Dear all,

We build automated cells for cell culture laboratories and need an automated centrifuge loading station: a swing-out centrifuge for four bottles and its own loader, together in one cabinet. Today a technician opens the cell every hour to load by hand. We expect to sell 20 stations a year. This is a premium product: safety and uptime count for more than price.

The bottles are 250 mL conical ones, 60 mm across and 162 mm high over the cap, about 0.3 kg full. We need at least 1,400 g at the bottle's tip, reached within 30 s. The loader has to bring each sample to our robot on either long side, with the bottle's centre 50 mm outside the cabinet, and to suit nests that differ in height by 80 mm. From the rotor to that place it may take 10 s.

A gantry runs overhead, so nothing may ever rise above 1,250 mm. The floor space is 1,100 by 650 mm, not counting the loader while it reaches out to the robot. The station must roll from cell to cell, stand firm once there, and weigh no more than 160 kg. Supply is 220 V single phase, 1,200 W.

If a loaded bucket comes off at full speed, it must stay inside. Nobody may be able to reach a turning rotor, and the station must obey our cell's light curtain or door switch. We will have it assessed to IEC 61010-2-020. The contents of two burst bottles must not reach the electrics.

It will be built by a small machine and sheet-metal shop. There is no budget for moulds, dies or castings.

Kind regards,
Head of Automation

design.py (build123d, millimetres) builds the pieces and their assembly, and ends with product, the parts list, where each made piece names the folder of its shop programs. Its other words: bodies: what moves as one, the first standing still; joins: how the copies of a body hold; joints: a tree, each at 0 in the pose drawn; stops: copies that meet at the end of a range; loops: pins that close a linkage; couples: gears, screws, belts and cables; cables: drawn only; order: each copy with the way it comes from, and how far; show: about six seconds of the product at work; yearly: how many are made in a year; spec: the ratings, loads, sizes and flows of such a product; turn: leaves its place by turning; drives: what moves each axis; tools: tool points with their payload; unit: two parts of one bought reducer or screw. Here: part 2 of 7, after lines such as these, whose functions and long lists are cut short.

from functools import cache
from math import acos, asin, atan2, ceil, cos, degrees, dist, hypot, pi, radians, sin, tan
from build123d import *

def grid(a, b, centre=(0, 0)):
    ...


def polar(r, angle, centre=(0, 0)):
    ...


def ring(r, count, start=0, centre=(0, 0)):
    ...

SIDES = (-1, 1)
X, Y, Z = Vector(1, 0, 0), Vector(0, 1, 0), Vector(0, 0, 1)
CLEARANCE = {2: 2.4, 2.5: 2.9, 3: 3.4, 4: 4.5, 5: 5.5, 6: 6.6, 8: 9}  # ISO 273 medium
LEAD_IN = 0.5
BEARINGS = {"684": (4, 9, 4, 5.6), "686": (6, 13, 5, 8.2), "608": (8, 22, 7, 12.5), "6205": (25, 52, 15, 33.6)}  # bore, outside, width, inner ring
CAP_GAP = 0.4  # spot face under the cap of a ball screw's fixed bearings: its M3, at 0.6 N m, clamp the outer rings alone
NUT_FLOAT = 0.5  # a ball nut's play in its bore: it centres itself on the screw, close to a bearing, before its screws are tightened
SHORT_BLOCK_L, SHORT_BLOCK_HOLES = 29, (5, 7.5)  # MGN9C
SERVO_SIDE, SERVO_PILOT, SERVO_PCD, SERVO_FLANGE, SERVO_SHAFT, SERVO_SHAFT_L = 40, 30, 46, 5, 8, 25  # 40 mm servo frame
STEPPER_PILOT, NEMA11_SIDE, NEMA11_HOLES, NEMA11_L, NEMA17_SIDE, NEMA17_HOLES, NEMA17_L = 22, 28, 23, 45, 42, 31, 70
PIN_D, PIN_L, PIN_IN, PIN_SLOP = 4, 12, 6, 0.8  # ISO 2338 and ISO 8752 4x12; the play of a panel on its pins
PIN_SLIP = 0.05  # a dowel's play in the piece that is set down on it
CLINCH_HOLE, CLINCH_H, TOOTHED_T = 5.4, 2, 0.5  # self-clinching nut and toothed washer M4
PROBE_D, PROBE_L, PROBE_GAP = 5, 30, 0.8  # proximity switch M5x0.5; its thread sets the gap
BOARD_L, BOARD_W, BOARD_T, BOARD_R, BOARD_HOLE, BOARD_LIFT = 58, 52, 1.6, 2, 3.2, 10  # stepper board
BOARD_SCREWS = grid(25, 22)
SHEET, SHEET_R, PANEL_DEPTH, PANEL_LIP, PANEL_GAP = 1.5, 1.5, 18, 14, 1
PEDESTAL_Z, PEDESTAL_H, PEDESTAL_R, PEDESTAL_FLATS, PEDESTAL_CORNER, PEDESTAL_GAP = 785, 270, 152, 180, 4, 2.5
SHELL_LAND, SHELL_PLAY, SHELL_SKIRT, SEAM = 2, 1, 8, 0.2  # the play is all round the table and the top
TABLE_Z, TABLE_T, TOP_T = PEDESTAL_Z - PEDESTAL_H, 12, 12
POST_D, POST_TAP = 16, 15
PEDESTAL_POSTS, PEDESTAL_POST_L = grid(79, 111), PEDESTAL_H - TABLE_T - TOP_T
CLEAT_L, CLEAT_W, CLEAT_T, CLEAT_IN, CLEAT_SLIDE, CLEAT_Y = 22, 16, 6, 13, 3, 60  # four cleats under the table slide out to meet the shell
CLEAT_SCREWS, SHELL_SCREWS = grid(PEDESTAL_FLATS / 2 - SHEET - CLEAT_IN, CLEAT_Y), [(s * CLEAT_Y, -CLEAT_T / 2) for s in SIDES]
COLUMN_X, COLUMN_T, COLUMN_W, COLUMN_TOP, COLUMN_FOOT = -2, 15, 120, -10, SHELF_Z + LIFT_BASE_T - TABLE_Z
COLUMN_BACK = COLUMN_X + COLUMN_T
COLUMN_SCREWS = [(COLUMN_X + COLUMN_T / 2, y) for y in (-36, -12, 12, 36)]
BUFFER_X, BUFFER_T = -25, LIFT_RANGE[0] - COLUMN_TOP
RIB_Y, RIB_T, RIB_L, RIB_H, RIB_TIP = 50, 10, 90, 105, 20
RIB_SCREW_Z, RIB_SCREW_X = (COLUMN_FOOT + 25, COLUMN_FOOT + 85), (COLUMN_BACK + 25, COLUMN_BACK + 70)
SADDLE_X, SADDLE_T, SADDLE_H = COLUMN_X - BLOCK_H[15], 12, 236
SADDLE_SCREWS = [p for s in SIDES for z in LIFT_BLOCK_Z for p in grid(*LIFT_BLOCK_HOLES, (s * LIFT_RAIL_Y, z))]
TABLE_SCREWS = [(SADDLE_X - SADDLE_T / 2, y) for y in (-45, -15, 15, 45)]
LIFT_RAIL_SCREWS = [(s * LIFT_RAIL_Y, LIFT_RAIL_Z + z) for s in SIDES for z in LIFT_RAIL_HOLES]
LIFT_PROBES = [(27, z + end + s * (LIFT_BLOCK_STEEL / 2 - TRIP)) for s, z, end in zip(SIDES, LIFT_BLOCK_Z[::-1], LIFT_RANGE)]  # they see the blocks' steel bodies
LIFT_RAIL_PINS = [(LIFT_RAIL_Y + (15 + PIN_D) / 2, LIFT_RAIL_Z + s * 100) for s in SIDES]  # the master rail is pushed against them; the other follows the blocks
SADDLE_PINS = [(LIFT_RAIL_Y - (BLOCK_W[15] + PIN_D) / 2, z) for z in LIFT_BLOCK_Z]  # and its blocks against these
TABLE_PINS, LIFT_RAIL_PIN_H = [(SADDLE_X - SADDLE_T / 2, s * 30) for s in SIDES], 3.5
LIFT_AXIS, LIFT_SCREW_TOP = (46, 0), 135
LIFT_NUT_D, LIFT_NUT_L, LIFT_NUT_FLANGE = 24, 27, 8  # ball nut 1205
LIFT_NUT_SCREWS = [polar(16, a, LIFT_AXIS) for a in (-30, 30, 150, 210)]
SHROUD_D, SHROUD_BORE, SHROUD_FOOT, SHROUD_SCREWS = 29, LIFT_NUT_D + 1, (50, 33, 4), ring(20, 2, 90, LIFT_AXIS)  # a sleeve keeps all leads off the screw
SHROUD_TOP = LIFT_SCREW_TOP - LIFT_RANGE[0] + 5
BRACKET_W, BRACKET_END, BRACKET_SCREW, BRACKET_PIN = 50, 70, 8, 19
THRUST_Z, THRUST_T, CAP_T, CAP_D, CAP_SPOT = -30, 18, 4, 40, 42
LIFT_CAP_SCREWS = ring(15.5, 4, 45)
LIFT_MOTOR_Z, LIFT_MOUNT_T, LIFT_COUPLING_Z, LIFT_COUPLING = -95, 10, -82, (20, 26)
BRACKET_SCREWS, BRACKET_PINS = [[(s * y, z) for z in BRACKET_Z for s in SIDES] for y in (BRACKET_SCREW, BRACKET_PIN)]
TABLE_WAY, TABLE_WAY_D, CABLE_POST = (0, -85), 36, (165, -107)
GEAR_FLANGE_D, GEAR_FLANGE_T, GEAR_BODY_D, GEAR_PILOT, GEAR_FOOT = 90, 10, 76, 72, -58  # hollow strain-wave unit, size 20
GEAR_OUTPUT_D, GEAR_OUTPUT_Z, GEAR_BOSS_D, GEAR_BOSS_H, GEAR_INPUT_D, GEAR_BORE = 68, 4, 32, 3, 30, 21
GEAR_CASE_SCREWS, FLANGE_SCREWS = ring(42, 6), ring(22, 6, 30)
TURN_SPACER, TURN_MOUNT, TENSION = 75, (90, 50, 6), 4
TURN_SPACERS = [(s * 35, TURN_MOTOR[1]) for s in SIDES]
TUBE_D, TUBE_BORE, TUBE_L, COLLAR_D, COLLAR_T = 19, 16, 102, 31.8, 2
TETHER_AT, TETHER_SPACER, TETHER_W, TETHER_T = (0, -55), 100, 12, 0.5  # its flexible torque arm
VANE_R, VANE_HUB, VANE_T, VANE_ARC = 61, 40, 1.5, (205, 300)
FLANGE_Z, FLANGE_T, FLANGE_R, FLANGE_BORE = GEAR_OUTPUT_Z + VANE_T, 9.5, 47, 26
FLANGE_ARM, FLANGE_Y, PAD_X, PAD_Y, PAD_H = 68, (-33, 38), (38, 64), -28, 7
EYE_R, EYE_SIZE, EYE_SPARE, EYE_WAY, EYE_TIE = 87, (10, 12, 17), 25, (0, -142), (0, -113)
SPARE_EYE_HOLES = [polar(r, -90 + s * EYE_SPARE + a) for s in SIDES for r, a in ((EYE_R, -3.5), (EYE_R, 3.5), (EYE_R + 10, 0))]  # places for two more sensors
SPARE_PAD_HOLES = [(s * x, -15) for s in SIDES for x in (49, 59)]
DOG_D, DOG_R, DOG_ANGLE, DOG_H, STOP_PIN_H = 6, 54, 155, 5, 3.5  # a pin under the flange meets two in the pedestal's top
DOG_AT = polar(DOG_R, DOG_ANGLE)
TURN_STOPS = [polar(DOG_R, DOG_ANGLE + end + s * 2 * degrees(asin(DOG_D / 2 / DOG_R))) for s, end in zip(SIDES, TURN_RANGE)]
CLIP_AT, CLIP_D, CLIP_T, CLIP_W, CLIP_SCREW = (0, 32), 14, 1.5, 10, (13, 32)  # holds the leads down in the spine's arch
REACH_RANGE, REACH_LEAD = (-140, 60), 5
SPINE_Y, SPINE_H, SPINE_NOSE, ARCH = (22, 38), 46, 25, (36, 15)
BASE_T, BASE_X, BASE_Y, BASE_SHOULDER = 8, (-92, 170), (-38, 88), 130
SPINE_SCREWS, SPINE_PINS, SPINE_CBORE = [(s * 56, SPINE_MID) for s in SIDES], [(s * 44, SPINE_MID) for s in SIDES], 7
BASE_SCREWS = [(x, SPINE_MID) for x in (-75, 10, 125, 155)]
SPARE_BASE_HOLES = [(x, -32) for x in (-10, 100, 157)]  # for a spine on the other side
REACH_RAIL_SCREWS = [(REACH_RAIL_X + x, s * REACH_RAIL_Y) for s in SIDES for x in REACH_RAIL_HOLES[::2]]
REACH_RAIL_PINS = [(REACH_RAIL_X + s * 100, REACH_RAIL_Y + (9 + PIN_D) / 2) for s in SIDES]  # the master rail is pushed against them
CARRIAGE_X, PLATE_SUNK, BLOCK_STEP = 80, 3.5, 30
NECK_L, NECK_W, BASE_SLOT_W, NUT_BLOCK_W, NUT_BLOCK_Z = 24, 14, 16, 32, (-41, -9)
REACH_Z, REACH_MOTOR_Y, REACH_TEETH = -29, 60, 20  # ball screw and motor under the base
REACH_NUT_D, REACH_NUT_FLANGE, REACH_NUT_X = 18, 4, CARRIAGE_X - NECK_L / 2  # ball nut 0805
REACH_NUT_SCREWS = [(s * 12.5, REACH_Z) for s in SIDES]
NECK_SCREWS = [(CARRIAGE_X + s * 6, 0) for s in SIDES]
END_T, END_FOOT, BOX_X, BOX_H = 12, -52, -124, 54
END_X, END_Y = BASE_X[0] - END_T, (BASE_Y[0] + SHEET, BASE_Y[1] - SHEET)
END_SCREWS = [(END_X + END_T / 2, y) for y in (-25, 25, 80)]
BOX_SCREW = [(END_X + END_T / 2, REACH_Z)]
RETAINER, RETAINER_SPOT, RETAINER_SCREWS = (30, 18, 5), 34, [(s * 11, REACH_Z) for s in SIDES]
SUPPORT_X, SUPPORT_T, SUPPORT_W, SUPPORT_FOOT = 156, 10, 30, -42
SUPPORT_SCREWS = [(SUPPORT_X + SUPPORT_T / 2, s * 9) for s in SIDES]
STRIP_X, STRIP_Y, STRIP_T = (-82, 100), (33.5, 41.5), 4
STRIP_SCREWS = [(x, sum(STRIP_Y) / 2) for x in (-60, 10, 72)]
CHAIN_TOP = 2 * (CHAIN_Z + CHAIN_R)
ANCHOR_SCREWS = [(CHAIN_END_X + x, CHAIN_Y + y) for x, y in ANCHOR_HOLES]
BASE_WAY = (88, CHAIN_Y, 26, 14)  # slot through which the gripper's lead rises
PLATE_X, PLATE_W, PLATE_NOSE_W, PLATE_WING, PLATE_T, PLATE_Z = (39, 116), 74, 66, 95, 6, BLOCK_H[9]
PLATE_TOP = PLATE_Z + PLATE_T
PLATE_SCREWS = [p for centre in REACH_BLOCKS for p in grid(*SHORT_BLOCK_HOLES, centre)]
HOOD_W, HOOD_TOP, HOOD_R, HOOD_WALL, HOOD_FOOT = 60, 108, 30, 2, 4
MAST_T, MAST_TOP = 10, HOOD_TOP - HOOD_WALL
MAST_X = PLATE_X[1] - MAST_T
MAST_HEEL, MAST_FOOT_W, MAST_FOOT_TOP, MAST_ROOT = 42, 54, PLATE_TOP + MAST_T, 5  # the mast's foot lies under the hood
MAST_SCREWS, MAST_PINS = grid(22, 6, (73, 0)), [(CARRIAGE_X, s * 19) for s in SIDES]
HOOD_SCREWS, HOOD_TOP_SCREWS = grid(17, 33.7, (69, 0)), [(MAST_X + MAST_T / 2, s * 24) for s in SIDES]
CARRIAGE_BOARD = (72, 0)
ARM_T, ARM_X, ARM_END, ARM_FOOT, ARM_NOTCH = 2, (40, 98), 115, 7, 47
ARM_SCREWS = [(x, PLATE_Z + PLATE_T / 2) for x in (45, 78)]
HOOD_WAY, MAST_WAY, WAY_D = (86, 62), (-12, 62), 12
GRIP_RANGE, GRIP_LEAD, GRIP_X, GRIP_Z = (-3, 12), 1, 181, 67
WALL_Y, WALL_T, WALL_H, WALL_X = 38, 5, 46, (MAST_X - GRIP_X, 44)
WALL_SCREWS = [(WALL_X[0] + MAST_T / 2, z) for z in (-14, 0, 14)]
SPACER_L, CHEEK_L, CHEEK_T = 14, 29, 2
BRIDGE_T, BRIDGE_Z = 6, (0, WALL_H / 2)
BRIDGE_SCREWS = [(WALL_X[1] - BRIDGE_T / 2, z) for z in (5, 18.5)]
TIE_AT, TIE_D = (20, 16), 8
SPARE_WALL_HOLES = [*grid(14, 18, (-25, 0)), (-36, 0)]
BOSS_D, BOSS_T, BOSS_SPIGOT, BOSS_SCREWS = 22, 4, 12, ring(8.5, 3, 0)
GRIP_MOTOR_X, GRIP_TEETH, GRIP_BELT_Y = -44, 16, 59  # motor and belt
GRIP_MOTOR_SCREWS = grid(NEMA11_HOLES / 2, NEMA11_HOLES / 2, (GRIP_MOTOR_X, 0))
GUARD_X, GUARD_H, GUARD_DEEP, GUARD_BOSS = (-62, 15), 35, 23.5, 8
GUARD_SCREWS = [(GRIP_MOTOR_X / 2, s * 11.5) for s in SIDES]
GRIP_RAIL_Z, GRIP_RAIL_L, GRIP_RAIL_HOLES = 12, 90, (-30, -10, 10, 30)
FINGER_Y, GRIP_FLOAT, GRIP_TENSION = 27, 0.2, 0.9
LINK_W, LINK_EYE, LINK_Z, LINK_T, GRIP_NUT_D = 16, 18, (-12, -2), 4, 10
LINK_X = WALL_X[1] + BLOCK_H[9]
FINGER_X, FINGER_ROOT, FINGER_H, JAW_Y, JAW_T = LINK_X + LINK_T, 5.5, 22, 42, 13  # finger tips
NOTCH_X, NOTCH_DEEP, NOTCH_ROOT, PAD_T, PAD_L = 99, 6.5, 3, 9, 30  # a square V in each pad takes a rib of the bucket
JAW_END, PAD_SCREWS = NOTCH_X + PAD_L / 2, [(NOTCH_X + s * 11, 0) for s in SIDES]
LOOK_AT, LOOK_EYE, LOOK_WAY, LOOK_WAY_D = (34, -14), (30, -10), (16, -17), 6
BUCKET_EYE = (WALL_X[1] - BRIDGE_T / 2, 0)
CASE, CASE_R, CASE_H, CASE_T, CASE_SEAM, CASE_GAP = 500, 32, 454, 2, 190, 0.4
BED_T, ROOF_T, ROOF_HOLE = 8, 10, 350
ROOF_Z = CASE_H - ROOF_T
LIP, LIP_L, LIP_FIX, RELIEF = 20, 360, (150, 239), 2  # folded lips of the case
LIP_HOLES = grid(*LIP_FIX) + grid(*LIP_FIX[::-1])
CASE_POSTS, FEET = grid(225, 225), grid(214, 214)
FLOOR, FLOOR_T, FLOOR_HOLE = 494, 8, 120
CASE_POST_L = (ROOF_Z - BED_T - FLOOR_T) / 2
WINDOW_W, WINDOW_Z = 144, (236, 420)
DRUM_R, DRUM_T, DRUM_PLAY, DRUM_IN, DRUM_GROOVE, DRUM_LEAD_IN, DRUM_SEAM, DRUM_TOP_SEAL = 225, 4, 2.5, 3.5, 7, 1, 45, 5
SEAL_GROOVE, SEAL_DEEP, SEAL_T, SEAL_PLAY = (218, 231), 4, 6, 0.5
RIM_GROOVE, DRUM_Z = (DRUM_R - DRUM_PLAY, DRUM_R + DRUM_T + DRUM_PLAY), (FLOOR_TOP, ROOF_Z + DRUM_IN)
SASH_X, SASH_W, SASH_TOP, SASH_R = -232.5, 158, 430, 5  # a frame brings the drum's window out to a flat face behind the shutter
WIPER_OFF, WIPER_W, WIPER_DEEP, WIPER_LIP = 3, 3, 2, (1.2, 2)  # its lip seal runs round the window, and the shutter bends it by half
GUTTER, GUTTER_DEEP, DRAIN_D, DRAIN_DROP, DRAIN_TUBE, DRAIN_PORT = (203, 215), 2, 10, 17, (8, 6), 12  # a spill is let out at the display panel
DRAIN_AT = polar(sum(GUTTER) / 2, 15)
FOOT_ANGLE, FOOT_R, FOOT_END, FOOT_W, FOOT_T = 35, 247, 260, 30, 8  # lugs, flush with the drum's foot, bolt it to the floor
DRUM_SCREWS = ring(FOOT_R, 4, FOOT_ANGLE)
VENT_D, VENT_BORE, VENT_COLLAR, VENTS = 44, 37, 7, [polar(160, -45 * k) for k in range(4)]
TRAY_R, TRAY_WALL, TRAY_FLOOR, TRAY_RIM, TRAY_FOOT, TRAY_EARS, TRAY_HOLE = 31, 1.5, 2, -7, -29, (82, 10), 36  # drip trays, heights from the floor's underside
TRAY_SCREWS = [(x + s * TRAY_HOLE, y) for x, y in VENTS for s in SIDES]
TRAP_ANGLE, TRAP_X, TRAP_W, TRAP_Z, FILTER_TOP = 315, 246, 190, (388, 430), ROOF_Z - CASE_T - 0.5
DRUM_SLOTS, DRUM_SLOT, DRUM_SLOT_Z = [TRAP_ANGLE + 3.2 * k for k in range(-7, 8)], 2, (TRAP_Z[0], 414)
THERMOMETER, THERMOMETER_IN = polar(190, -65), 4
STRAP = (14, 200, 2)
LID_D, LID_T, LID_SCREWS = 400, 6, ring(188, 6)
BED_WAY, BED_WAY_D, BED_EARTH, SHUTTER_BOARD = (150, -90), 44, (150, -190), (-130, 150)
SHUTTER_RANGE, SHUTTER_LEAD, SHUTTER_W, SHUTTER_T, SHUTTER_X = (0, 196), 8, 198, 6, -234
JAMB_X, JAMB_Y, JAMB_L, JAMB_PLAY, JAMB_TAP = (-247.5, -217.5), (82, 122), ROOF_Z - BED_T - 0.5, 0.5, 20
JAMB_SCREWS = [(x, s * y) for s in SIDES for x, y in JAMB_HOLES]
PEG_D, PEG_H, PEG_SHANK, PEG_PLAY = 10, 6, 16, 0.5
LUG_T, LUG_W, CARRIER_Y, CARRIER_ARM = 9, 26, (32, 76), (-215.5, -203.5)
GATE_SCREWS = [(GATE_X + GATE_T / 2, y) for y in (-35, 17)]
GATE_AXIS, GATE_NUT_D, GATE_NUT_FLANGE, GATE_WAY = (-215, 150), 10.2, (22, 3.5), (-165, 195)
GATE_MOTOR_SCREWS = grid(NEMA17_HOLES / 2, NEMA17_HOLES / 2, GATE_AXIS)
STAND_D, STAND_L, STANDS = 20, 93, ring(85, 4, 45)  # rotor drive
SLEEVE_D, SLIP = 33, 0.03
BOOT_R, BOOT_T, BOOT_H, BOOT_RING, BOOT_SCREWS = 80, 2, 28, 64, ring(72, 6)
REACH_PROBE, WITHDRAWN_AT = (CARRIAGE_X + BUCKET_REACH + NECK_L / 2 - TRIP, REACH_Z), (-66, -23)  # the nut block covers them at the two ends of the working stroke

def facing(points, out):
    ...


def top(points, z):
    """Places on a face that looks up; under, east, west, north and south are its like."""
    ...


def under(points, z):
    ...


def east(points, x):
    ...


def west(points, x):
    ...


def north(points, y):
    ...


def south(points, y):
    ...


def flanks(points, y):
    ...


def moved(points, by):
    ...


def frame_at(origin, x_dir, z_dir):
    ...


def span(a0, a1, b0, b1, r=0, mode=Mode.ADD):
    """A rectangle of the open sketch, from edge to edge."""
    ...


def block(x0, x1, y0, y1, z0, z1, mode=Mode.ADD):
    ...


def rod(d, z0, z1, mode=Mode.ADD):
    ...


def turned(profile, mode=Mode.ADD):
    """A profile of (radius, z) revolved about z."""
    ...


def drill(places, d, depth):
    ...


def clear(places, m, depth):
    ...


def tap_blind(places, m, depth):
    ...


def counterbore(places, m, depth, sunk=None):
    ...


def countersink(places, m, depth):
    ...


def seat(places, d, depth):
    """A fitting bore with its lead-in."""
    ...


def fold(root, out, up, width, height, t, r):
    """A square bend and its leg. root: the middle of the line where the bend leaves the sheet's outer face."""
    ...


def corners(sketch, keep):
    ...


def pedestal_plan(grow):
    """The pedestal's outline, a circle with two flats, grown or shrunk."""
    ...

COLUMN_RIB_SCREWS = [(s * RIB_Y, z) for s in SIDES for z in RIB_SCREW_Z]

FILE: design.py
def make_lift_column():
    with BuildPart() as p:
        with BuildSketch(Plane.YZ.offset(COLUMN_X)):
            span(-COLUMN_W / 2, COLUMN_W / 2, COLUMN_FOOT, COLUMN_TOP)
        extrude(amount=COLUMN_T)
        drill(west(LIFT_RAIL_SCREWS, COLUMN_X), 4, COLUMN_T)
        drill(west(LIFT_PROBES, COLUMN_X), PROBE_D, COLUMN_T)
        clear(west(BRACKET_SCREWS + COLUMN_RIB_SCREWS, COLUMN_X), 5, COLUMN_T)
        drill(west(LIFT_RAIL_PINS + BRACKET_PINS, COLUMN_X), PIN_D, COLUMN_T)
        tap_blind(under(COLUMN_SCREWS, COLUMN_FOOT), 6, 12)
        tap_blind(top(COLUMN_SCREWS, COLUMN_TOP), 4, 9)
    return p.part


def make_column_rib():
    with BuildPart() as p:
        with BuildSketch(Plane.XZ):
            Polygon((0, 0), (RIB_L, 0), (RIB_L, RIB_TIP), (RIB_TIP, RIB_H), (0, RIB_H), align=None)
        extrude(amount=RIB_T / 2, both=True)
        tap_blind(west([(0, z - COLUMN_FOOT) for z in RIB_SCREW_Z], 0), 5, 12)
        tap_blind(under([(x - COLUMN_BACK, 0) for x in RIB_SCREW_X], 0), 5, 12)
    return p.part


def make_lift_buffer():
    """Stops the table at the bottom of its stroke and the guide blocks at the top."""
    with BuildPart() as p:
        with BuildSketch():
            span(BUFFER_X, COLUMN_BACK, -COLUMN_W / 2, COLUMN_W / 2, r=2)
        extrude(amount=BUFFER_T)
        countersink(top(COLUMN_SCREWS, BUFFER_T), 4, BUFFER_T)
    return p.part


def make_lift_saddle():
    with BuildPart() as p:
        with BuildSketch(Plane.YZ.offset(SADDLE_X)):
            span(-COLUMN_W / 2, COLUMN_W / 2, -SADDLE_H, 0)
        extrude(amount=-SADDLE_T)
        clear(east(SADDLE_SCREWS, SADDLE_X), 4, SADDLE_T)
        tap_blind(top(TABLE_SCREWS, 0), 5, 15)
        drill(top(TABLE_PINS, 0) + east(SADDLE_PINS, SADDLE_X), PIN_D, PIN_IN)
    return p.part


def column_bracket(t):
    """A plate about the lift screw, pinned and screwed edge-on to the column."""
    with BuildSketch() as plan:
        span(COLUMN_BACK - LIFT_AXIS[0], BRACKET_END - LIFT_AXIS[0], -BRACKET_W / 2, BRACKET_W / 2)
        fillet(corners(plan, lambda x, y: x > 0), 5)
    extrude(plan.sketch, t)
    tap_blind(west([(s * BRACKET_SCREW, t / 2) for s in SIDES], COLUMN_BACK - LIFT_AXIS[0]), 5, 12)
    drill(west([(s * BRACKET_PIN, t / 2) for s in SIDES], COLUMN_BACK - LIFT_AXIS[0]), PIN_D + PIN_SLIP, PIN_L - PIN_IN + 2)


def make_lift_bearing_block():
    _, outside, width, _ = BEARINGS["608"]
    with BuildPart() as p:
        column_bracket(THRUST_T)
        drill(top([(0, 0)], THRUST_T), CAP_SPOT, CAP_GAP)
        seat(top([(0, 0)], THRUST_T - CAP_GAP), outside, 2 * width - CAP_GAP)
        drill(top([(0, 0)], THRUST_T), outside - 4, THRUST_T)
        tap_blind(top(LIFT_CAP_SCREWS, THRUST_T), 3, 7)
    return p.part


def make_lift_bearing_cap():
    with BuildPart() as p:
        with BuildSketch():
            Circle(CAP_D / 2)
            Circle(BEARINGS["608"][1] / 2 - 2, mode=Mode.SUBTRACT)
        extrude(amount=CAP_T)
        clear(top(LIFT_CAP_SCREWS, CAP_T), 3, CAP_T)
    return p.part


SERVO_SCREWS = ring(SERVO_PCD / 2, 2, 45)


def make_lift_motor_mount():
    with BuildPart() as p:
        column_bracket(LIFT_MOUNT_T)
        seat(under([(0, 0)], 0), SERVO_PILOT, LIFT_MOUNT_T)
        drill(under(SERVO_SCREWS, 0), 4, LIFT_MOUNT_T)
    return p.part


def make_lift_table():
    with BuildPart() as p:
        extrude(pedestal_plan(-SHEET - SHELL_PLAY), TABLE_T)  # off its cleats, the shell slides down past it and bares the turn drive
        clear(top(PEDESTAL_POSTS, TABLE_T), 6, TABLE_T)
        clear(top(TABLE_SCREWS, TABLE_T), 5, TABLE_T)
        drill(top(TABLE_PINS, TABLE_T), PIN_D + PIN_SLIP, TABLE_T)
        seat(under([LIFT_AXIS], 0), LIFT_NUT_D + NUT_FLOAT, TABLE_T)
        drill(under(LIFT_NUT_SCREWS + SHROUD_SCREWS + CLEAT_SCREWS, 0), 4, TABLE_T)
        drill(top([TABLE_WAY], TABLE_T), TABLE_WAY_D, TABLE_T)
    return p.part


def make_shell_cleat():
    with BuildPart() as p:
        with BuildSketch():
            span(CLEAT_IN - CLEAT_L, CLEAT_IN, -CLEAT_W / 2, CLEAT_W / 2, r=1)
            SlotCenterToCenter(CLEAT_SLIDE, CLEARANCE[4], mode=Mode.SUBTRACT)
        extrude(amount=-CLEAT_T)
        tap_blind(east([(0, -CLEAT_T / 2)], CLEAT_IN), 3, 5.5)
    return p.part


def make_screw_sleeve():
    length, width, t = SHROUD_FOOT
    with BuildPart() as p:
        with BuildSketch(Plane.XY.offset(TABLE_T)):
            SlotOverall(length, width, rotation=90)
        extrude(amount=t)
        rod(SHROUD_D, TABLE_T, SHROUD_TOP)
        rod(SHROUD_BORE, TABLE_T, SHROUD_TOP, Mode.SUBTRACT)
        clear(top(moved(SHROUD_SCREWS, (-LIFT_AXIS[0], 0)), TABLE_T + t), 4, t)
    return p.part


def post(d, length, m=6, depth=POST_TAP):
    with BuildPart() as p:
        with BuildSketch():
            Circle(d / 2)
        extrude(amount=length)
        tap_blind(top([(0, 0)], length) + under([(0, 0)], 0), m, depth)
    return p.part


def make_pedestal_post():
    return post(POST_D, PEDESTAL_POST_L)


EYE_AT = polar(EYE_R, -90)


def make_pedestal_top():
    with BuildPart() as p:
        extrude(pedestal_plan(-SHEET - SHELL_PLAY), -TOP_T)
        counterbore(top(PEDESTAL_POSTS, 0), 6, TOP_T)
        seat(under([(0, 0)], -TOP_T), GEAR_PILOT, TOP_T)
        tap_blind(under(GEAR_CASE_SCREWS, -TOP_T), 3, 7)
        tap_blind(under(TURN_SPACERS + [TETHER_AT], -TOP_T), 4, 7)
        drill(top([EYE_AT, *SPARE_EYE_HOLES], 0), 3, TOP_T)
        drill(top([EYE_TIE], 0), 4.5, TOP_T)  # for a tie round the sensor's lead
        drill(top([EYE_WAY], 0), 6.5, TOP_T)
        drill(top(TURN_STOPS, 0), DOG_D, PIN_L - STOP_PIN_H)
    return p.part


def shell_plan(inset):
    """The pedestal's skin: two flats and two rolled ends, with a short land between each bend and its roll."""
    reach, flat = PEDESTAL_R - PEDESTAL_CORNER, PEDESTAL_FLATS / 2 - PEDESTAL_CORNER
    turn = degrees(acos(flat / hypot(reach, SHELL_LAND)) + atan2(SHELL_LAND, reach))
    centre, r = polar(SHELL_LAND, turn - 90, polar(reach, turn)), PEDESTAL_CORNER - inset
    roll = polar(PEDESTAL_R - inset, turn)
    with BuildSketch() as plan:
        with BuildLine():
            ThreePointArc(roll, (0, PEDESTAL_R - inset), (-roll[0], roll[1]))
            for s in SIDES:
                a, b, c = [(s * x, y) for x, y in (polar(r, k * turn / 2, centre) for k in (2, 1, 0))]
                Line((s * roll[0], roll[1]), a)
                ThreePointArc(a, b, c)
            mirror(about=Plane.XZ)
            for s in SIDES:
                Line((s * (flat + r), centre[1]), (s * (flat + r), -centre[1]))
        make_face()
    return plan.sketch


def make_pedestal_shell():
    outside, inside = shell_plan(0), shell_plan(SHEET)
    with BuildPart() as p:
        with BuildSketch(Plane.XY.offset(-SHELL_SKIRT)):
            add(outside)
            add(inside, mode=Mode.SUBTRACT)
            span(0, PEDESTAL_FLATS, -SEAM / 2, SEAM / 2, mode=Mode.SUBTRACT)  # TIG-welded seam, dressed flush on both sides
        extrude(amount=SHELL_SKIRT + PEDESTAL_H)
        clear(east(SHELL_SCREWS, PEDESTAL_FLATS / 2), 3, PEDESTAL_FLATS)
    return p.part


# ---------------------------------------------------------------- turn pieces
def make_turn_motor_mount():
    length, width, t = TURN_MOUNT
    with BuildPart() as p:
        with BuildSketch():
            RectangleRounded(length, width, 4)
            with Locations(*[(x, 0) for x, _ in TURN_SPACERS]):
                SlotCenterToCenter(TENSION, CLEARANCE[4], rotation=90, mode=Mode.SUBTRACT)  # sets the belt's tension
        extrude(amount=t)
        seat(under([(0, 0)], 0), SERVO_PILOT, t)
        drill(under(SERVO_SCREWS, 0), 4, t)
    return p.part


TUBE_OUTSIDE = [(TUBE_D / 2 - LEAD_IN, -TUBE_L), (TUBE_D / 2, LEAD_IN - TUBE_L), (TUBE_D / 2, 0), (COLLAR_D / 2, 0), (COLLAR_D / 2, COLLAR_T)]
TUBE_INSIDE = [(TUBE_BORE / 2 + 1, COLLAR_T), (TUBE_BORE / 2, COLLAR_T - 1), (TUBE_BORE / 2, -TUBE_L)]


def make_cable_tube():
    with BuildPart() as p:
        turned(TUBE_OUTSIDE + TUBE_INSIDE)
    return p.part


def make_home_vane():
    with BuildPart() as p:
        with BuildSketch():
            Circle(VANE_R)
            Polygon((0, 0), polar(3 * VANE_R, VANE_ARC[0]), polar(3 * VANE_R, VANE_ARC[1]), align=None, mode=Mode.INTERSECT)
            Circle(VANE_HUB)
            Circle(GEAR_BOSS_D / 2 + 0.2, mode=Mode.SUBTRACT)
        extrude(amount=VANE_T)
        clear(top(FLANGE_SCREWS, VANE_T), 4, VANE_T)
    return p.part


def make_turn_flange():
    with BuildPart() as p:
        with BuildSketch() as plan:
            Circle(FLANGE_R)
            span(-FLANGE_ARM, FLANGE_ARM, *FLANGE_Y, r=4)
            fillet(corners(plan, lambda x, y: abs(hypot(x, y) - FLANGE_R) < 0.01), 10)
        extrude(amount=FLANGE_T)
        with BuildSketch(Plane.XY.offset(FLANGE_T)):
            for s in SIDES:
                span(s * PAD_X[0], s * PAD_X[1], PAD_Y, FLANGE_Y[1], r=4)
        extrude(amount=PAD_H)
        drill(top([(0, 0)], FLANGE_T), FLANGE_BORE, FLANGE_T)
        seat(under([(0, 0)], 0), GEAR_BOSS_D, GEAR_BOSS_H + COLLAR_T - VANE_T)
        counterbore(top(FLANGE_SCREWS, FLANGE_T), 4, FLANGE_T)
        drill(top(SPINE_SCREWS + SPARE_PAD_HOLES, FLANGE_T + PAD_H), 5, FLANGE_T + PAD_H)
        drill(top(SPINE_PINS, FLANGE_T + PAD_H), PIN_D, PIN_IN)
        drill(under([DOG_AT], 0), DOG_D, PIN_L - DOG_H)
        drill(top([CLIP_SCREW], FLANGE_T), 3, FLANGE_T)
    return p.part


# ---------------------------------------------------------------- slide pieces
SPINE_FOOT = -BASE_T - SPINE_H


def make_spine():
    with BuildPart() as p:
        with BuildSketch(Plane.XZ.offset(-SPINE_Y[1])) as side:
            span(*BASE_X, SPINE_FOOT, -BASE_T)
            fillet(corners(side, lambda x, z: x > 0 and z < SPINE_FOOT + 1), SPINE_NOSE)
            with Locations((0, SPINE_FOOT)):
                RectangleRounded(ARCH[0], 2 * ARCH[1], 8, mode=Mode.SUBTRACT)  # the cables leave the hollow axis here
        extrude(amount=SPINE_Y[1] - SPINE_Y[0])
        counterbore(top(SPINE_SCREWS, -BASE_T), 5, SPINE_H, SPINE_CBORE)
        tap_blind(top(BASE_SCREWS, -BASE_T), 4, 10)
        drill(under(SPINE_PINS, SPINE_FOOT), PIN_D + PIN_SLIP, PIN_L - PIN_IN + 2)
        drill(north([REACH_PROBE], SPINE_Y[1]), PROBE_D, SPINE_Y[1] - SPINE_Y[0])
    return p.part


def make_slide_base():
    way_x, way_y, way_l, way_w = BASE_WAY
    with BuildPart() as p:
        with BuildSketch() as plan:
            span(*BASE_X, BASE_Y[0], SPINE_Y[1])
            span(BASE_X[0], BASE_SHOULDER, *BASE_Y)
            fillet(corners(plan, lambda x, y: x == BASE_SHOULDER), 7)
            with Locations((CARRIAGE_X + sum(REACH_RANGE) / 2, 0)):  # its ends are the carriage's stops
                SlotOverall(REACH_RANGE[1] - REACH_RANGE[0] + NECK_L, BASE_SLOT_W, mode=Mode.SUBTRACT)
            with Locations((way_x, way_y)):
                SlotOverall(way_l, way_w, mode=Mode.SUBTRACT)
        extrude(amount=-BASE_T)
        with BuildSketch(Plane.XY.offset(-SHEET)):
            span(END_X, BASE_X[0], *END_Y)
        extrude(amount=SHEET - BASE_T)
        drill(top(REACH_RAIL_SCREWS + STRIP_SCREWS + [WITHDRAWN_AT], 0), 3, BASE_T)
        drill(top(REACH_RAIL_PINS, 0), PIN_D, BASE_T)
        counterbore(top(BASE_SCREWS + SPARE_BASE_HOLES, 0), 4, BASE_T)
        countersink(top(END_SCREWS, -SHEET), 4, BASE_T)
        countersink(top(SUPPORT_SCREWS, 0), 3, BASE_T)
        clear(top(ANCHOR_SCREWS, 0), 3, BASE_T)
    return p.part


REACH_MOTOR_SCREWS = moved(ring(SERVO_PCD / 2, 2, 135), (REACH_MOTOR_Y, REACH_Z))


def make_end_plate():
    _, outside, width, _ = BEARINGS["686"]
    with BuildPart() as p:
        with BuildSketch(Plane.YZ.offset(END_X)):
            span(*END_Y, END_FOOT, -BASE_T)
        extrude(amount=END_T)
        drill(east([(0, REACH_Z)], BASE_X[0]), RETAINER_SPOT, CAP_GAP)
        seat(east([(0, REACH_Z)], BASE_X[0] - CAP_GAP), outside, 2 * width - CAP_GAP)
        drill(east([(0, REACH_Z)], BASE_X[0]), outside - 2, END_T)
        drill(east([(REACH_MOTOR_Y, REACH_Z)], BASE_X[0]), SERVO_PILOT + TENSION, END_T)
        with BuildSketch(Plane.YZ.offset(END_X)):
            with Locations(*REACH_MOTOR_SCREWS):
                SlotCenterToCenter(TENSION, CLEARANCE[4])  # sets the belt's tension
        extrude(amount=END_T, mode=Mode.SUBTRACT)
        drill(east(RETAINER_SCREWS, BASE_X[0]), 3, END_T)
        tap_blind(top(END_SCREWS, -BASE_T), 4, 11)
        tap_blind(south(BOX_SCREW, END_Y[0]) + north(BOX_SCREW, END_Y[1]), 3, 6)
    return p.part


def make_bearing_retainer():
    length, width, t = RETAINER
    with BuildPart() as p:
        with BuildSketch(Plane.YZ):
            RectangleRounded(length, width, 4)
            Circle(BEARINGS["686"][1] / 2 - 1, mode=Mode.SUBTRACT)
        extrude(amount=t)
        clear(east([(y, 0) for y, _ in RETAINER_SCREWS], t), 3, t)
    return p.part


def make_screw_support():
    """The screw's floating end: the bearing is fast on the screw and slides in a plain bore, with 1 to spare on one side and 4 on the other."""
    with BuildPart() as p:
        with BuildSketch(Plane.YZ) as face:
            span(-SUPPORT_W / 2, SUPPORT_W / 2, SUPPORT_FOOT, -BASE_T)
            fillet(corners(face, lambda y, z: z < REACH_Z), 10)
        extrude(amount=SUPPORT_T)
        seat(west([(0, REACH_Z)], 0), BEARINGS["686"][1], SUPPORT_T)
        tap_blind(top(moved(SUPPORT_SCREWS, (-SUPPORT_X, 0)), -BASE_T), 3, 9)
    return p.part


def make_belt_cover():
    edge, depth, mid_y = SHEET + SHEET_R, BASE_X[0] - BOX_X, sum(BASE_Y) / 2
    with BuildPart() as p:
        with BuildSketch(Plane.YZ):
            span(BASE_Y[0] + edge, BASE_Y[1] - edge, edge - BOX_H, -edge)
        extrude(amount=SHEET)
        for s in SIDES:
            fold((0, mid_y + s * (BASE_Y[1] - mid_y - edge), -BOX_H / 2), s * Y, X, BOX_H - 2 * edge - 1, depth, SHEET, SHEET_R)
            fold((0, mid_y, -BOX_H / 2 + s * (BOX_H / 2 - edge)), s * Z, X, BASE_Y[1] - BASE_Y[0] - 2 * edge - 1, depth, SHEET, SHEET_R)
        clear(north(moved(BOX_SCREW, (-BOX_X, 0)), BASE_Y[1]), 3, BASE_Y[1] - BASE_Y[0])
    return p.part


def make_chain_guide():
    with BuildPart() as p:
        with BuildSketch():
            span(*STRIP_X, *STRIP_Y, r=1)
        extrude(amount=STRIP_T)
        countersink(top(STRIP_SCREWS, STRIP_T), 3, STRIP_T)
    return p.part


def make_nut_block():
    with BuildPart() as p:
        with BuildSketch(Plane.XY.offset(NUT_BLOCK_Z[0])):
            Rectangle(NECK_L, NUT_BLOCK_W)
        extrude(amount=NUT_BLOCK_Z[1] - NUT_BLOCK_Z[0])
        with BuildSketch(Plane.XY.offset(NUT_BLOCK_Z[1])):
            SlotOverall(NECK_L, NECK_W)
        extrude(amount=PLATE_Z - NUT_BLOCK_Z[1])
        seat(west([(0, REACH_Z)], -NECK_L / 2), REACH_NUT_D + NUT_FLOAT, NECK_L)
        tap_blind(west(REACH_NUT_SCREWS, -NECK_L / 2), 3, 7)
        tap_blind(top(moved(NECK_SCREWS, (-CARRIAGE_X, 0)), PLATE_Z), 3, 9)
    return p.part


def make_carriage_plate():
    with BuildPart() as p:
        with BuildSketch(Plane.XY.offset(PLATE_Z)) as plan:
            span(*PLATE_X, -PLATE_NOSE_W / 2, PLATE_NOSE_W / 2)
            span(PLATE_X[0], PLATE_WING, -PLATE_W / 2, PLATE_W / 2)
            fillet(corners(plan, lambda x, y: x == PLATE_WING and abs(y) < PLATE_W / 2), 2)
        extrude(amount=PLATE_T)
        counterbore(top(PLATE_SCREWS + NECK_SCREWS, PLATE_TOP), 3, PLATE_T, PLATE_SUNK)
        drill(top(MAST_SCREWS, PLATE_TOP), 4, PLATE_T)
        drill(top(MAST_PINS, PLATE_TOP), PIN_D, PLATE_T)
        drill(top(HOOD_SCREWS, PLATE_TOP), 3, PLATE_T)
        tap_blind(north(ARM_SCREWS, PLATE_W / 2), 3, 7)
    return p.part

def make_carriage_mast():
    """An angle. Its foot stiffens the plate over the guide blocks, and is held by two dowels and by four screws 44 apart."""
    with BuildPart() as p:
        with BuildSketch(Plane.XZ) as side:
            span(MAST_X, PLATE_X[1], PLATE_TOP, MAST_TOP)
            span(MAST_HEEL, PLATE_X[1], PLATE_TOP, MAST_FOOT_TOP)
            fillet(corners(side, lambda x, z: (x, z) == (MAST_X, MAST_FOOT_TOP)), MAST_ROOT)
        extrude(amount=MAST_FOOT_W / 2, both=True)
        block(MAST_X, PLATE_X[1], -HOOD_W / 2, HOOD_W / 2, PLATE_TOP, MAST_TOP)
        drill(east([MAST_WAY], PLATE_X[1]), WAY_D, MAST_T)
        clear(top(MAST_SCREWS, MAST_FOOT_TOP), 4, MAST_T)
        drill(top(MAST_PINS, MAST_FOOT_TOP), PIN_D + PIN_SLIP, MAST_T)
        drill(top(moved(BOARD_SCREWS, CARRIAGE_BOARD), MAST_FOOT_TOP), 3, MAST_T)
        tap_blind(top(HOOD_TOP_SCREWS, MAST_TOP), 3, 7)
        tap_blind(flanks([(MAST_X + MAST_T / 2, GRIP_Z + z) for _, z in WALL_SCREWS], HOOD_W / 2), 3, 8)
    return p.part


def make_carriage_hood():
    with BuildPart() as p:
        for wall, mode in ((0, Mode.ADD), (HOOD_WALL, Mode.SUBTRACT)):
            with BuildSketch(Plane.XZ) as side:
                span(PLATE_X[0] + wall, MAST_X, PLATE_TOP, HOOD_TOP - wall)
                fillet(corners(side, lambda x, z: x < CARRIAGE_X and z > GRIP_Z), HOOD_R - wall)
            extrude(amount=HOOD_W / 2 - wall, both=True, mode=mode)
        with BuildSketch(Plane.XY.offset(PLATE_TOP)):
            for s in SIDES:
                span(PLATE_X[0], PLATE_WING, s * HOOD_W / 2, s * (PLATE_W / 2 - 0.4))
        extrude(amount=HOOD_FOOT)
        block(MAST_X, PLATE_X[1], -HOOD_W / 2, HOOD_W / 2, MAST_TOP, HOOD_TOP)  # the roof runs on over the mast
        clear(top(HOOD_SCREWS, PLATE_TOP + HOOD_FOOT) + top(HOOD_TOP_SCREWS, HOOD_TOP), 3, HOOD_FOOT)
        with BuildSketch(Plane.XZ.offset(-HOOD_W / 2)):
            with Locations((MAST_X, HOOD_WAY[1])):
                SlotCenterToCenter(2 * (MAST_X - HOOD_WAY[0]), WAY_D)  # open, so that the hood slides back off its cable
        extrude(amount=HOOD_WALL, mode=Mode.SUBTRACT)
    return p.part


def make_chain_bracket():
    leg_y, edge, roof = PLATE_W / 2, 2 * ARM_T, CHAIN_TOP + ARM_T
    with BuildPart() as p:
        with BuildSketch(Plane.XY.offset(CHAIN_TOP)) as plan:
            span(*ARM_X, leg_y + edge, BASE_Y[1])
            span(ARM_X[0], ARM_END, ARM_NOTCH, BASE_Y[1])
            fillet(corners(plan, lambda x, y: y == BASE_Y[1] or x == ARM_END), 2)
        extrude(amount=ARM_T)
        fold((sum(ARM_X) / 2, leg_y + edge, roof), -Y, -Z, ARM_X[1] - ARM_X[0], roof - ARM_FOOT, ARM_T, ARM_T)
        clear(top(ANCHOR_SCREWS, roof), 3, ARM_T)
        clear(south(ARM_SCREWS, leg_y), 3, ARM_T)
        drill(south([HOOD_WAY], leg_y), WAY_D, ARM_T)
    return p.part


# ---------------------------------------------------------------- gripper pieces
def gripper_plate(length, t):
    """A plate from y = 0 to t that the three screws into the mast pass through."""
    with BuildSketch(Plane.XZ) as side:
        span(WALL_X[0], WALL_X[0] + length, -WALL_H / 2, WALL_H / 2, r=1)
    extrude(side.sketch, t, dir=Y)
    clear(north(WALL_SCREWS, t), 3, t)


def make_gripper_spacer():
    with BuildPart() as p:
        gripper_plate(SPACER_L, WALL_Y - HOOD_W / 2)
    return p.part


def make_gripper_cheek():
    with BuildPart() as p:
        gripper_plate(CHEEK_L, CHEEK_T)
    return p.part


def gripper_wall(outside):
    gripper_plate(WALL_X[1] - WALL_X[0], WALL_T)
    clear(north(BRIDGE_SCREWS + [TIE_AT], WALL_T), 3, WALL_T)
    seat(outside, BOSS_SPIGOT, WALL_T)
    drill(north(BOSS_SCREWS, WALL_T), 2, WALL_T)


def make_gripper_side_plate():
    with BuildPart() as p:
        gripper_wall(south([(0, 0)], 0))
        drill(south([LOOK_AT, *SPARE_WALL_HOLES], 0), 3, WALL_T)
        drill(south([LOOK_EYE], 0), 3.5, WALL_T)  # the sensor sees the opened nut link through it
        drill(south([LOOK_WAY], 0), LOOK_WAY_D, WALL_T)
    return p.part


def make_gripper_motor_plate():
    with BuildPart() as p:
        gripper_wall(north([(0, 0)], WALL_T))
        drill(north([(GRIP_MOTOR_X, 0)], WALL_T), STEPPER_PILOT + 1, WALL_T)  # NEMA 11
        drill(north(GRIP_MOTOR_SCREWS, WALL_T), 2.5 + GRIP_TENSION, WALL_T)  # their play sets the belt's tension
        drill(north(GUARD_SCREWS, WALL_T), 3, WALL_T)
    return p.part


GRIP_RAIL_SCREWS = [(y, GRIP_RAIL_Z) for y in GRIP_RAIL_HOLES]


def make_gripper_bridge():
    with BuildPart() as p:
        with BuildSketch(Plane.YZ):
            span(-WALL_Y, WALL_Y, *BRIDGE_Z)
        extrude(amount=-BRIDGE_T)
        drill(east(GRIP_RAIL_SCREWS, 0), 3, BRIDGE_T)
        tap_blind(under(moved([BUCKET_EYE], (-WALL_X[1], 0)), BRIDGE_Z[0]), 3, 6)
        tap_blind(flanks(moved(BRIDGE_SCREWS, (-WALL_X[1], 0)), WALL_Y), 3, 6)
    return p.part


def make_tie_bar():
    return post(TIE_D, 2 * WALL_Y, 3, 6)


BOSS_OUTSIDE = [(BOSS_SPIGOT / 2 - SLIP / 2 - 0.3, -WALL_T), (BOSS_SPIGOT / 2 - SLIP / 2, 0.3 - WALL_T), (BOSS_SPIGOT / 2 - SLIP / 2, 0), (BOSS_D / 2, 0), (BOSS_D / 2, BOSS_T)]
BOSS_R, BOSS_LEDGE = (BEARINGS["684"][1] + SLIP) / 2, BEARINGS["684"][2] - WALL_T
BOSS_INSIDE = [(BEARINGS["684"][1] / 2 - 1, BOSS_T), (BEARINGS["684"][1] / 2 - 1, BOSS_LEDGE), (BOSS_R, BOSS_LEDGE), (BOSS_R, 0.3 - WALL_T), (BOSS_R + 0.3, -WALL_T)]


def make_bearing_boss():
    with BuildPart() as p:
        turned(BOSS_OUTSIDE + BOSS_INSIDE)
        clear(top(BOSS_SCREWS, BOSS_T), 2, BOSS_T)
    return p.part


FINGER_HOLES = grid(*SHORT_BLOCK_HOLES)


def make_nut_link():
    """Carries a lead nut, and reaches under the bridge to its finger."""
    with BuildPart() as p:
        with BuildSketch(Plane.XZ) as side:
            span(-LINK_EYE / 2, LINK_EYE / 2, LINK_Z[0], LINK_EYE / 2)
            span(0, FINGER_X, *LINK_Z)
            span(LINK_X, FINGER_X, LINK_Z[0], GRIP_RAIL_Z + FINGER_H / 2)
            fillet(corners(side, lambda x, z: z == LINK_Z[1] or x <= LINK_EYE / 2), 3.5)
        extrude(amount=LINK_W / 2, both=True)
        seat(north([(0, 0)], LINK_W / 2), GRIP_NUT_D, LINK_W)
        clear(east(moved(FINGER_HOLES, (0, GRIP_RAIL_Z)), FINGER_X), 3, LINK_T)
    return p.part


def make_finger():
    step_x, back_y = NOTCH_X - PAD_L / 2 - 4, JAW_Y + JAW_T
    with BuildPart() as p:
        with BuildSketch() as plan:
            span(FINGER_X, FINGER_X + FINGER_ROOT, FINGER_Y - LINK_W / 2, back_y)
            span(FINGER_X, JAW_END, JAW_Y, back_y)
            span(step_x, JAW_END, JAW_Y, JAW_Y + PAD_T, mode=Mode.SUBTRACT)  # seat of the pad
            fillet(corners(plan, lambda x, y: (x, y) in ((FINGER_X + FINGER_ROOT, JAW_Y), (step_x, JAW_Y + PAD_T))), 3.5)
            chamfer(corners(plan, lambda x, y: y == back_y), 1.5)
        extrude(amount=FINGER_H / 2, both=True)
        clear(west(moved(FINGER_HOLES, (FINGER_Y, 0)), FINGER_X), 3, FINGER_ROOT)
        countersink(north(PAD_SCREWS, back_y), 3, JAW_T - PAD_T)
    return p.part


def make_finger_pad():
    with BuildPart() as p:
        with BuildSketch() as plan:
            span(-PAD_L / 2, PAD_L / 2, 0, PAD_T)
            Polygon((-NOTCH_DEEP, 0), (NOTCH_DEEP, 0), (0, NOTCH_DEEP), align=None, mode=Mode.SUBTRACT)
            fillet(corners(plan, lambda x, y: y == NOTCH_DEEP), NOTCH_ROOT)
            chamfer(corners(plan, lambda x, y: y == 0 and abs(x) == PAD_L / 2), 1)
        extrude(amount=FINGER_H / 2, both=True)
        drill(north(moved(PAD_SCREWS, (-NOTCH_X, 0)), PAD_T), 3, PAD_T)
    return p.part


def make_belt_guard():
    with BuildPart() as p:
        for wall, mode in ((0, Mode.ADD), (HOOD_WALL, Mode.SUBTRACT)):
            with BuildSketch(Plane.XZ):
                span(GUARD_X[0] + wall, GUARD_X[1] - wall, wall - GUARD_H / 2, GUARD_H / 2 - wall, r=6 - wall)
            extrude(amount=wall - GUARD_DEEP, mode=mode)
        with BuildSketch(Plane.XZ):
            with Locations(*GUARD_SCREWS):
                Circle(GUARD_BOSS / 2)
        extrude(amount=-GUARD_DEEP)
        counterbore(north(GUARD_SCREWS, GUARD_DEEP), 3, GUARD_DEEP)
    return p.part


def make_stepper_board():
    with BuildPart() as p:
        with BuildSketch():
            RectangleRounded(BOARD_L, BOARD_W, BOARD_R)
        extrude(amount=BOARD_T)
        drill(top(BOARD_SCREWS, BOARD_T), BOARD_HOLE, BOARD_T)
    return p.part


# ---------------------------------------------------------------- centrifuge pieces
def make_centrifuge_base():
    with BuildPart() as p:
        with BuildSketch():
            RectangleRounded(CASE, CASE, CASE_R)
        extrude(amount=BED_T)
        countersink(under(CASE_POSTS, 0), 6, BED_T)
        drill(under(FEET, 0), 6, BED_T)
        clear(under(LIP_HOLES, 0), 4, BED_T)
        clear(under(STANDS + GATE_SCREWS, 0), 6, BED_T)
        clear(under(JAMB_SCREWS, 0), 8, BED_T)
        drill(top(moved(BOARD_SCREWS, SHUTTER_BOARD), BED_T), 3, BED_T)
        drill(top([BED_EARTH], BED_T), 4, BED_T)
        drill(under([BED_WAY], 0), BED_WAY_D, BED_T)
        drill(under([GATE_AXIS], 0), LUG_W, BED_T)  # lets a driver reach the shutter nut
        drill(under([(0, 0)], 0), FLOOR_HOLE, BED_T)  # air for the motor
    return p.part


def make_case_post():
    return post(POST_D, CASE_POST_L)


def make_drive_post():
    return post(STAND_D, STAND_L)


def make_chamber_floor():
    with BuildPart() as p:
        with BuildSketch():
            RectangleRounded(FLOOR, FLOOR, CASE_R - (CASE - FLOOR) / 2)
            span(-CASE, SHUTTER_X + 1, -JAMB_Y[1], JAMB_Y[1], mode=Mode.SUBTRACT)  # the shutter rises here
            for s in SIDES:
                span(-CASE, JAMB_X[1] + JAMB_PLAY, s * (JAMB_Y[0] - JAMB_PLAY), s * (JAMB_Y[1] + JAMB_PLAY), r=1, mode=Mode.SUBTRACT)
        extrude(amount=FLOOR_T)
        for (inner, outer), depth in ((SEAL_GROOVE, SEAL_DEEP), (GUTTER, GUTTER_DEEP)):
            with BuildSketch(Plane.XY.offset(FLOOR_T)):
                Circle(outer)
                Circle(inner, mode=Mode.SUBTRACT)
            extrude(amount=-depth, mode=Mode.SUBTRACT)
        drill(top([DRAIN_AT], FLOOR_T), DRAIN_D, FLOOR_T)
        drill(top([(0, 0)], FLOOR_T), FLOOR_HOLE, FLOOR_T)
        clear(top(CASE_POSTS, FLOOR_T), 6, FLOOR_T)
        drill(top(BOOT_SCREWS, FLOOR_T), 4, FLOOR_T)
        clear(top(DRUM_SCREWS, FLOOR_T), 8, FLOOR_T)
        drill(top(VENTS, FLOOR_T), VENT_D, FLOOR_T)
        tap_blind(under(TRAY_SCREWS, 0), 3, 5)
        drill(top([THERMOMETER], FLOOR_T), PROBE_D, FLOOR_T)
        drill(top([GATE_AXIS], FLOOR_T), STEPPER_PILOT + 2, FLOOR_T)  # NEMA 17; the shutter nut's flange rises into it
        clear(top(GATE_MOTOR_SCREWS, FLOOR_T), 3, FLOOR_T)
        drill(top([GATE_WAY], FLOOR_T), WAY_D, FLOOR_T)
    return p.part


def make_drip_tray():
    """Hangs by two ears under an air vent. Its rim stands in the flattest path that a drop can take through the vent."""
    with BuildPart() as p:
        rod(2 * (TRAY_R + TRAY_WALL), TRAY_FOOT, TRAY_RIM)
        with BuildSketch(Plane.XY.offset(TRAY_FOOT)):
            SlotOverall(*TRAY_EARS)
        extrude(amount=-TRAY_FOOT)
        rod(2 * TRAY_R, TRAY_FOOT + TRAY_FLOOR, 0, Mode.SUBTRACT)
        counterbore(under([(s * TRAY_HOLE, 0) for s in SIDES], TRAY_FOOT), 3, -TRAY_FOOT)
    return p.part


def window_outline(grow=0):
    """The chamber's window on the face of its frame, grown all round."""
    with BuildSketch(Plane.YZ.offset(SASH_X)) as outline:
        span(-WINDOW_W / 2 - grow, WINDOW_W / 2 + grow, WINDOW_Z[0] - grow, WINDOW_Z[1] + grow, r=SASH_R + grow)
    return outline.sketch


def window_band(width):
    """A band on the line of the window's seal."""
    return window_outline(WIPER_OFF + width / 2) - window_outline(WIPER_OFF - width / 2)


def drum_sector(start, arc, z0, z1, mode):
    with BuildSketch(Plane((0, 0, 0), polar(1, start), polar(1, start - 90))) as wall:
        span(DRUM_R, DRUM_R + DRUM_T, z0, z1)
    revolve(wall.sketch, Axis.Z, arc, mode=mode)


def make_guard_drum():
    """A closed hoop, rolled whole; its window is cut when the frame is welded on. Three burst bottles stay behind the window's sill."""
    with BuildPart() as p:
        drum_sector(DRUM_SEAM, 360 - degrees(SEAM / DRUM_R), *DRUM_Z, Mode.ADD)
        for middle in DRUM_SLOTS:
            drum_sector(middle - DRUM_SLOT / 2, DRUM_SLOT, *DRUM_SLOT_Z, Mode.SUBTRACT)
        extrude(window_outline(), DRUM_R, dir=X, mode=Mode.SUBTRACT)
    return p.part


def make_window_frame():
    """A saddle on the drum, flat toward the shutter. What strikes the shutter runs back over its sill."""
    with BuildPart() as p:
        with BuildSketch(Plane.XY.offset(DRUM_Z[0])):
            span(SASH_X, 0, -SASH_W / 2, SASH_W / 2)
            Circle(DRUM_R + DRUM_T, mode=Mode.SUBTRACT)
        extrude(amount=SASH_TOP - DRUM_Z[0])
        extrude(window_outline(), DRUM_R, dir=X, mode=Mode.SUBTRACT)
        extrude(window_band(WIPER_W), WIPER_DEEP, dir=X, mode=Mode.SUBTRACT)
    return p.part


TRAP_IN = TRAP_W / 2 - SHEET


def trap_plan(z, x, y):
    """The room between the drum and a wall at x, as far as y to each side."""
    with BuildSketch(Plane.XY.offset(z)) as plan:
        span(0, x, -y, y)
        Circle(DRUM_R + DRUM_T, mode=Mode.SUBTRACT)
    return plan.sketch


def make_filter_pocket():
    """Stands over the drum's air slots, open at the top; what the filter catches runs back through the slots. Its corners are welded shut"""
    edge, floor = SHEET + SHEET_R, TRAP_Z[0] - SHEET
    low, reach = floor + edge + SHEET / 2, TRAP_X - ((DRUM_R + DRUM_T) ** 2 - TRAP_IN ** 2) ** 0.5
    with BuildPart() as p:
        block(TRAP_X - SHEET, TRAP_X, edge - TRAP_W / 2, TRAP_W / 2 - edge, floor + edge, TRAP_Z[1])
        for s in SIDES:
            fold((TRAP_X, s * (TRAP_W / 2 - edge), (low + TRAP_Z[1]) / 2), s * Y, -X, TRAP_Z[1] - low, reach, SHEET, SHEET_R)
        fold((TRAP_X, 0, floor + edge), -Z, -X, TRAP_W - 2 * edge - SHEET, 2 * edge, SHEET, SHEET_R)
        extrude(trap_plan(floor, TRAP_X - 2 * edge, TRAP_W / 2), SHEET)
    return p.part


def make_drum_lug():
    """Welded on with drum and lug standing on one table, and tapped afterwards: it stops the drum on the floor and so sets the seal's squeeze."""
    with BuildPart() as p:
        with BuildSketch() as plan:
            span(DRUM_R, FOOT_END, -FOOT_W / 2, FOOT_W / 2)
            fillet(corners(plan, lambda x, y: x == FOOT_END), 5)
            Circle(DRUM_R + DRUM_T, mode=Mode.SUBTRACT)
        extrude(amount=FOOT_T)
        drill(top([(FOOT_R, 0)], FOOT_T), 8, FOOT_T)
    return p.part


def make_seam_strap():
    width, length, t = STRAP
    with BuildPart() as p:
        with BuildSketch():
            RectangleRounded(width, length, 1)
        extrude(amount=t)
    return p.part


def make_top_plate():
    (inner, outer), c = RIM_GROOVE, DRUM_LEAD_IN
    with BuildPart() as p:
        with BuildSketch():
            RectangleRounded(CASE, CASE, CASE_R)
            Circle(ROOF_HOLE / 2, mode=Mode.SUBTRACT)
        extrude(amount=ROOF_T)
        turned([(inner - c, 0), (inner, c), (inner, DRUM_GROOVE), (outer, DRUM_GROOVE), (outer, c), (outer + c, 0)], Mode.SUBTRACT)
        counterbore(top(CASE_POSTS, ROOF_T), 6, ROOF_T)
        tap_blind(under(LID_SCREWS, 0), 4, 5.5)
        drill(under(LIP_HOLES, 0), PIN_D, PIN_IN)
        drill(under(JAMB_SCREWS, 0), PEG_D + PEG_PLAY, PEG_H)
    return p.part


def make_window_lid():
    with BuildPart() as p:
        with BuildSketch():
            Circle(LID_D / 2)
        extrude(amount=LID_T)
        clear(top(LID_SCREWS, LID_T), 4, LID_T)
    return p.part


CASE_WALL_H = ROOF_Z - BED_T


def case_lips(out, gap=0):
    """Folds a lip in at the top and the bottom of the case wall that faces out; gap: the length left out of its middle."""
    edge, along = 2 * CASE_T, Z.cross(out)
    lengths = [(k * (LIP_L + gap) / 4, (LIP_L - gap) / 2) for k in SIDES] if gap else [(0, LIP_L)]
    for s, hole in ((-1, CLINCH_HOLE), (1, PIN_D + PIN_SLOP)):
        rim = out * (CASE / 2) + Z * (CASE_WALL_H * (s + 1) / 2)
        for middle, length in lengths:
            with Locations(frame_at(rim + along * middle, along, s * Z)):
                Box(length + 2 * RELIEF, 3 * CASE_T, 2 * edge, mode=Mode.SUBTRACT)
            fold(rim + along * middle - Z * (s * edge), s * Z, -out, length, LIP, CASE_T, CASE_T)
        drill(facing([rim + along * (k * LIP_FIX[0]) - out * (CASE / 2 - LIP_FIX[1]) for k in SIDES], s * Z), hole, CASE_T)


def make_case_shell():
    with BuildPart() as p:
        with BuildSketch():
            RectangleRounded(CASE, CASE, CASE_R)
            RectangleRounded(CASE - 2 * CASE_T, CASE - 2 * CASE_T, CASE_R - CASE_T, mode=Mode.SUBTRACT)
            span(-CASE, CASE, -CASE, -CASE_SEAM - CASE_GAP, mode=Mode.INTERSECT)
        extrude(amount=CASE_WALL_H)
        case_lips(-Y)
    return p.part


def make_window_panel():
    with BuildPart() as p:
        with BuildSketch(Plane((-CASE / 2, 0, -BED_T), Y, X)):
            span(-CASE_SEAM, CASE_SEAM, BED_T, ROOF_Z)
            span(-WINDOW_W / 2, WINDOW_W / 2, *WINDOW_Z, r=1, mode=Mode.SUBTRACT)
        extrude(amount=CASE_T)
        case_lips(-X, 2 * (JAMB_Y[1] + 2 * RELIEF))
    return p.part
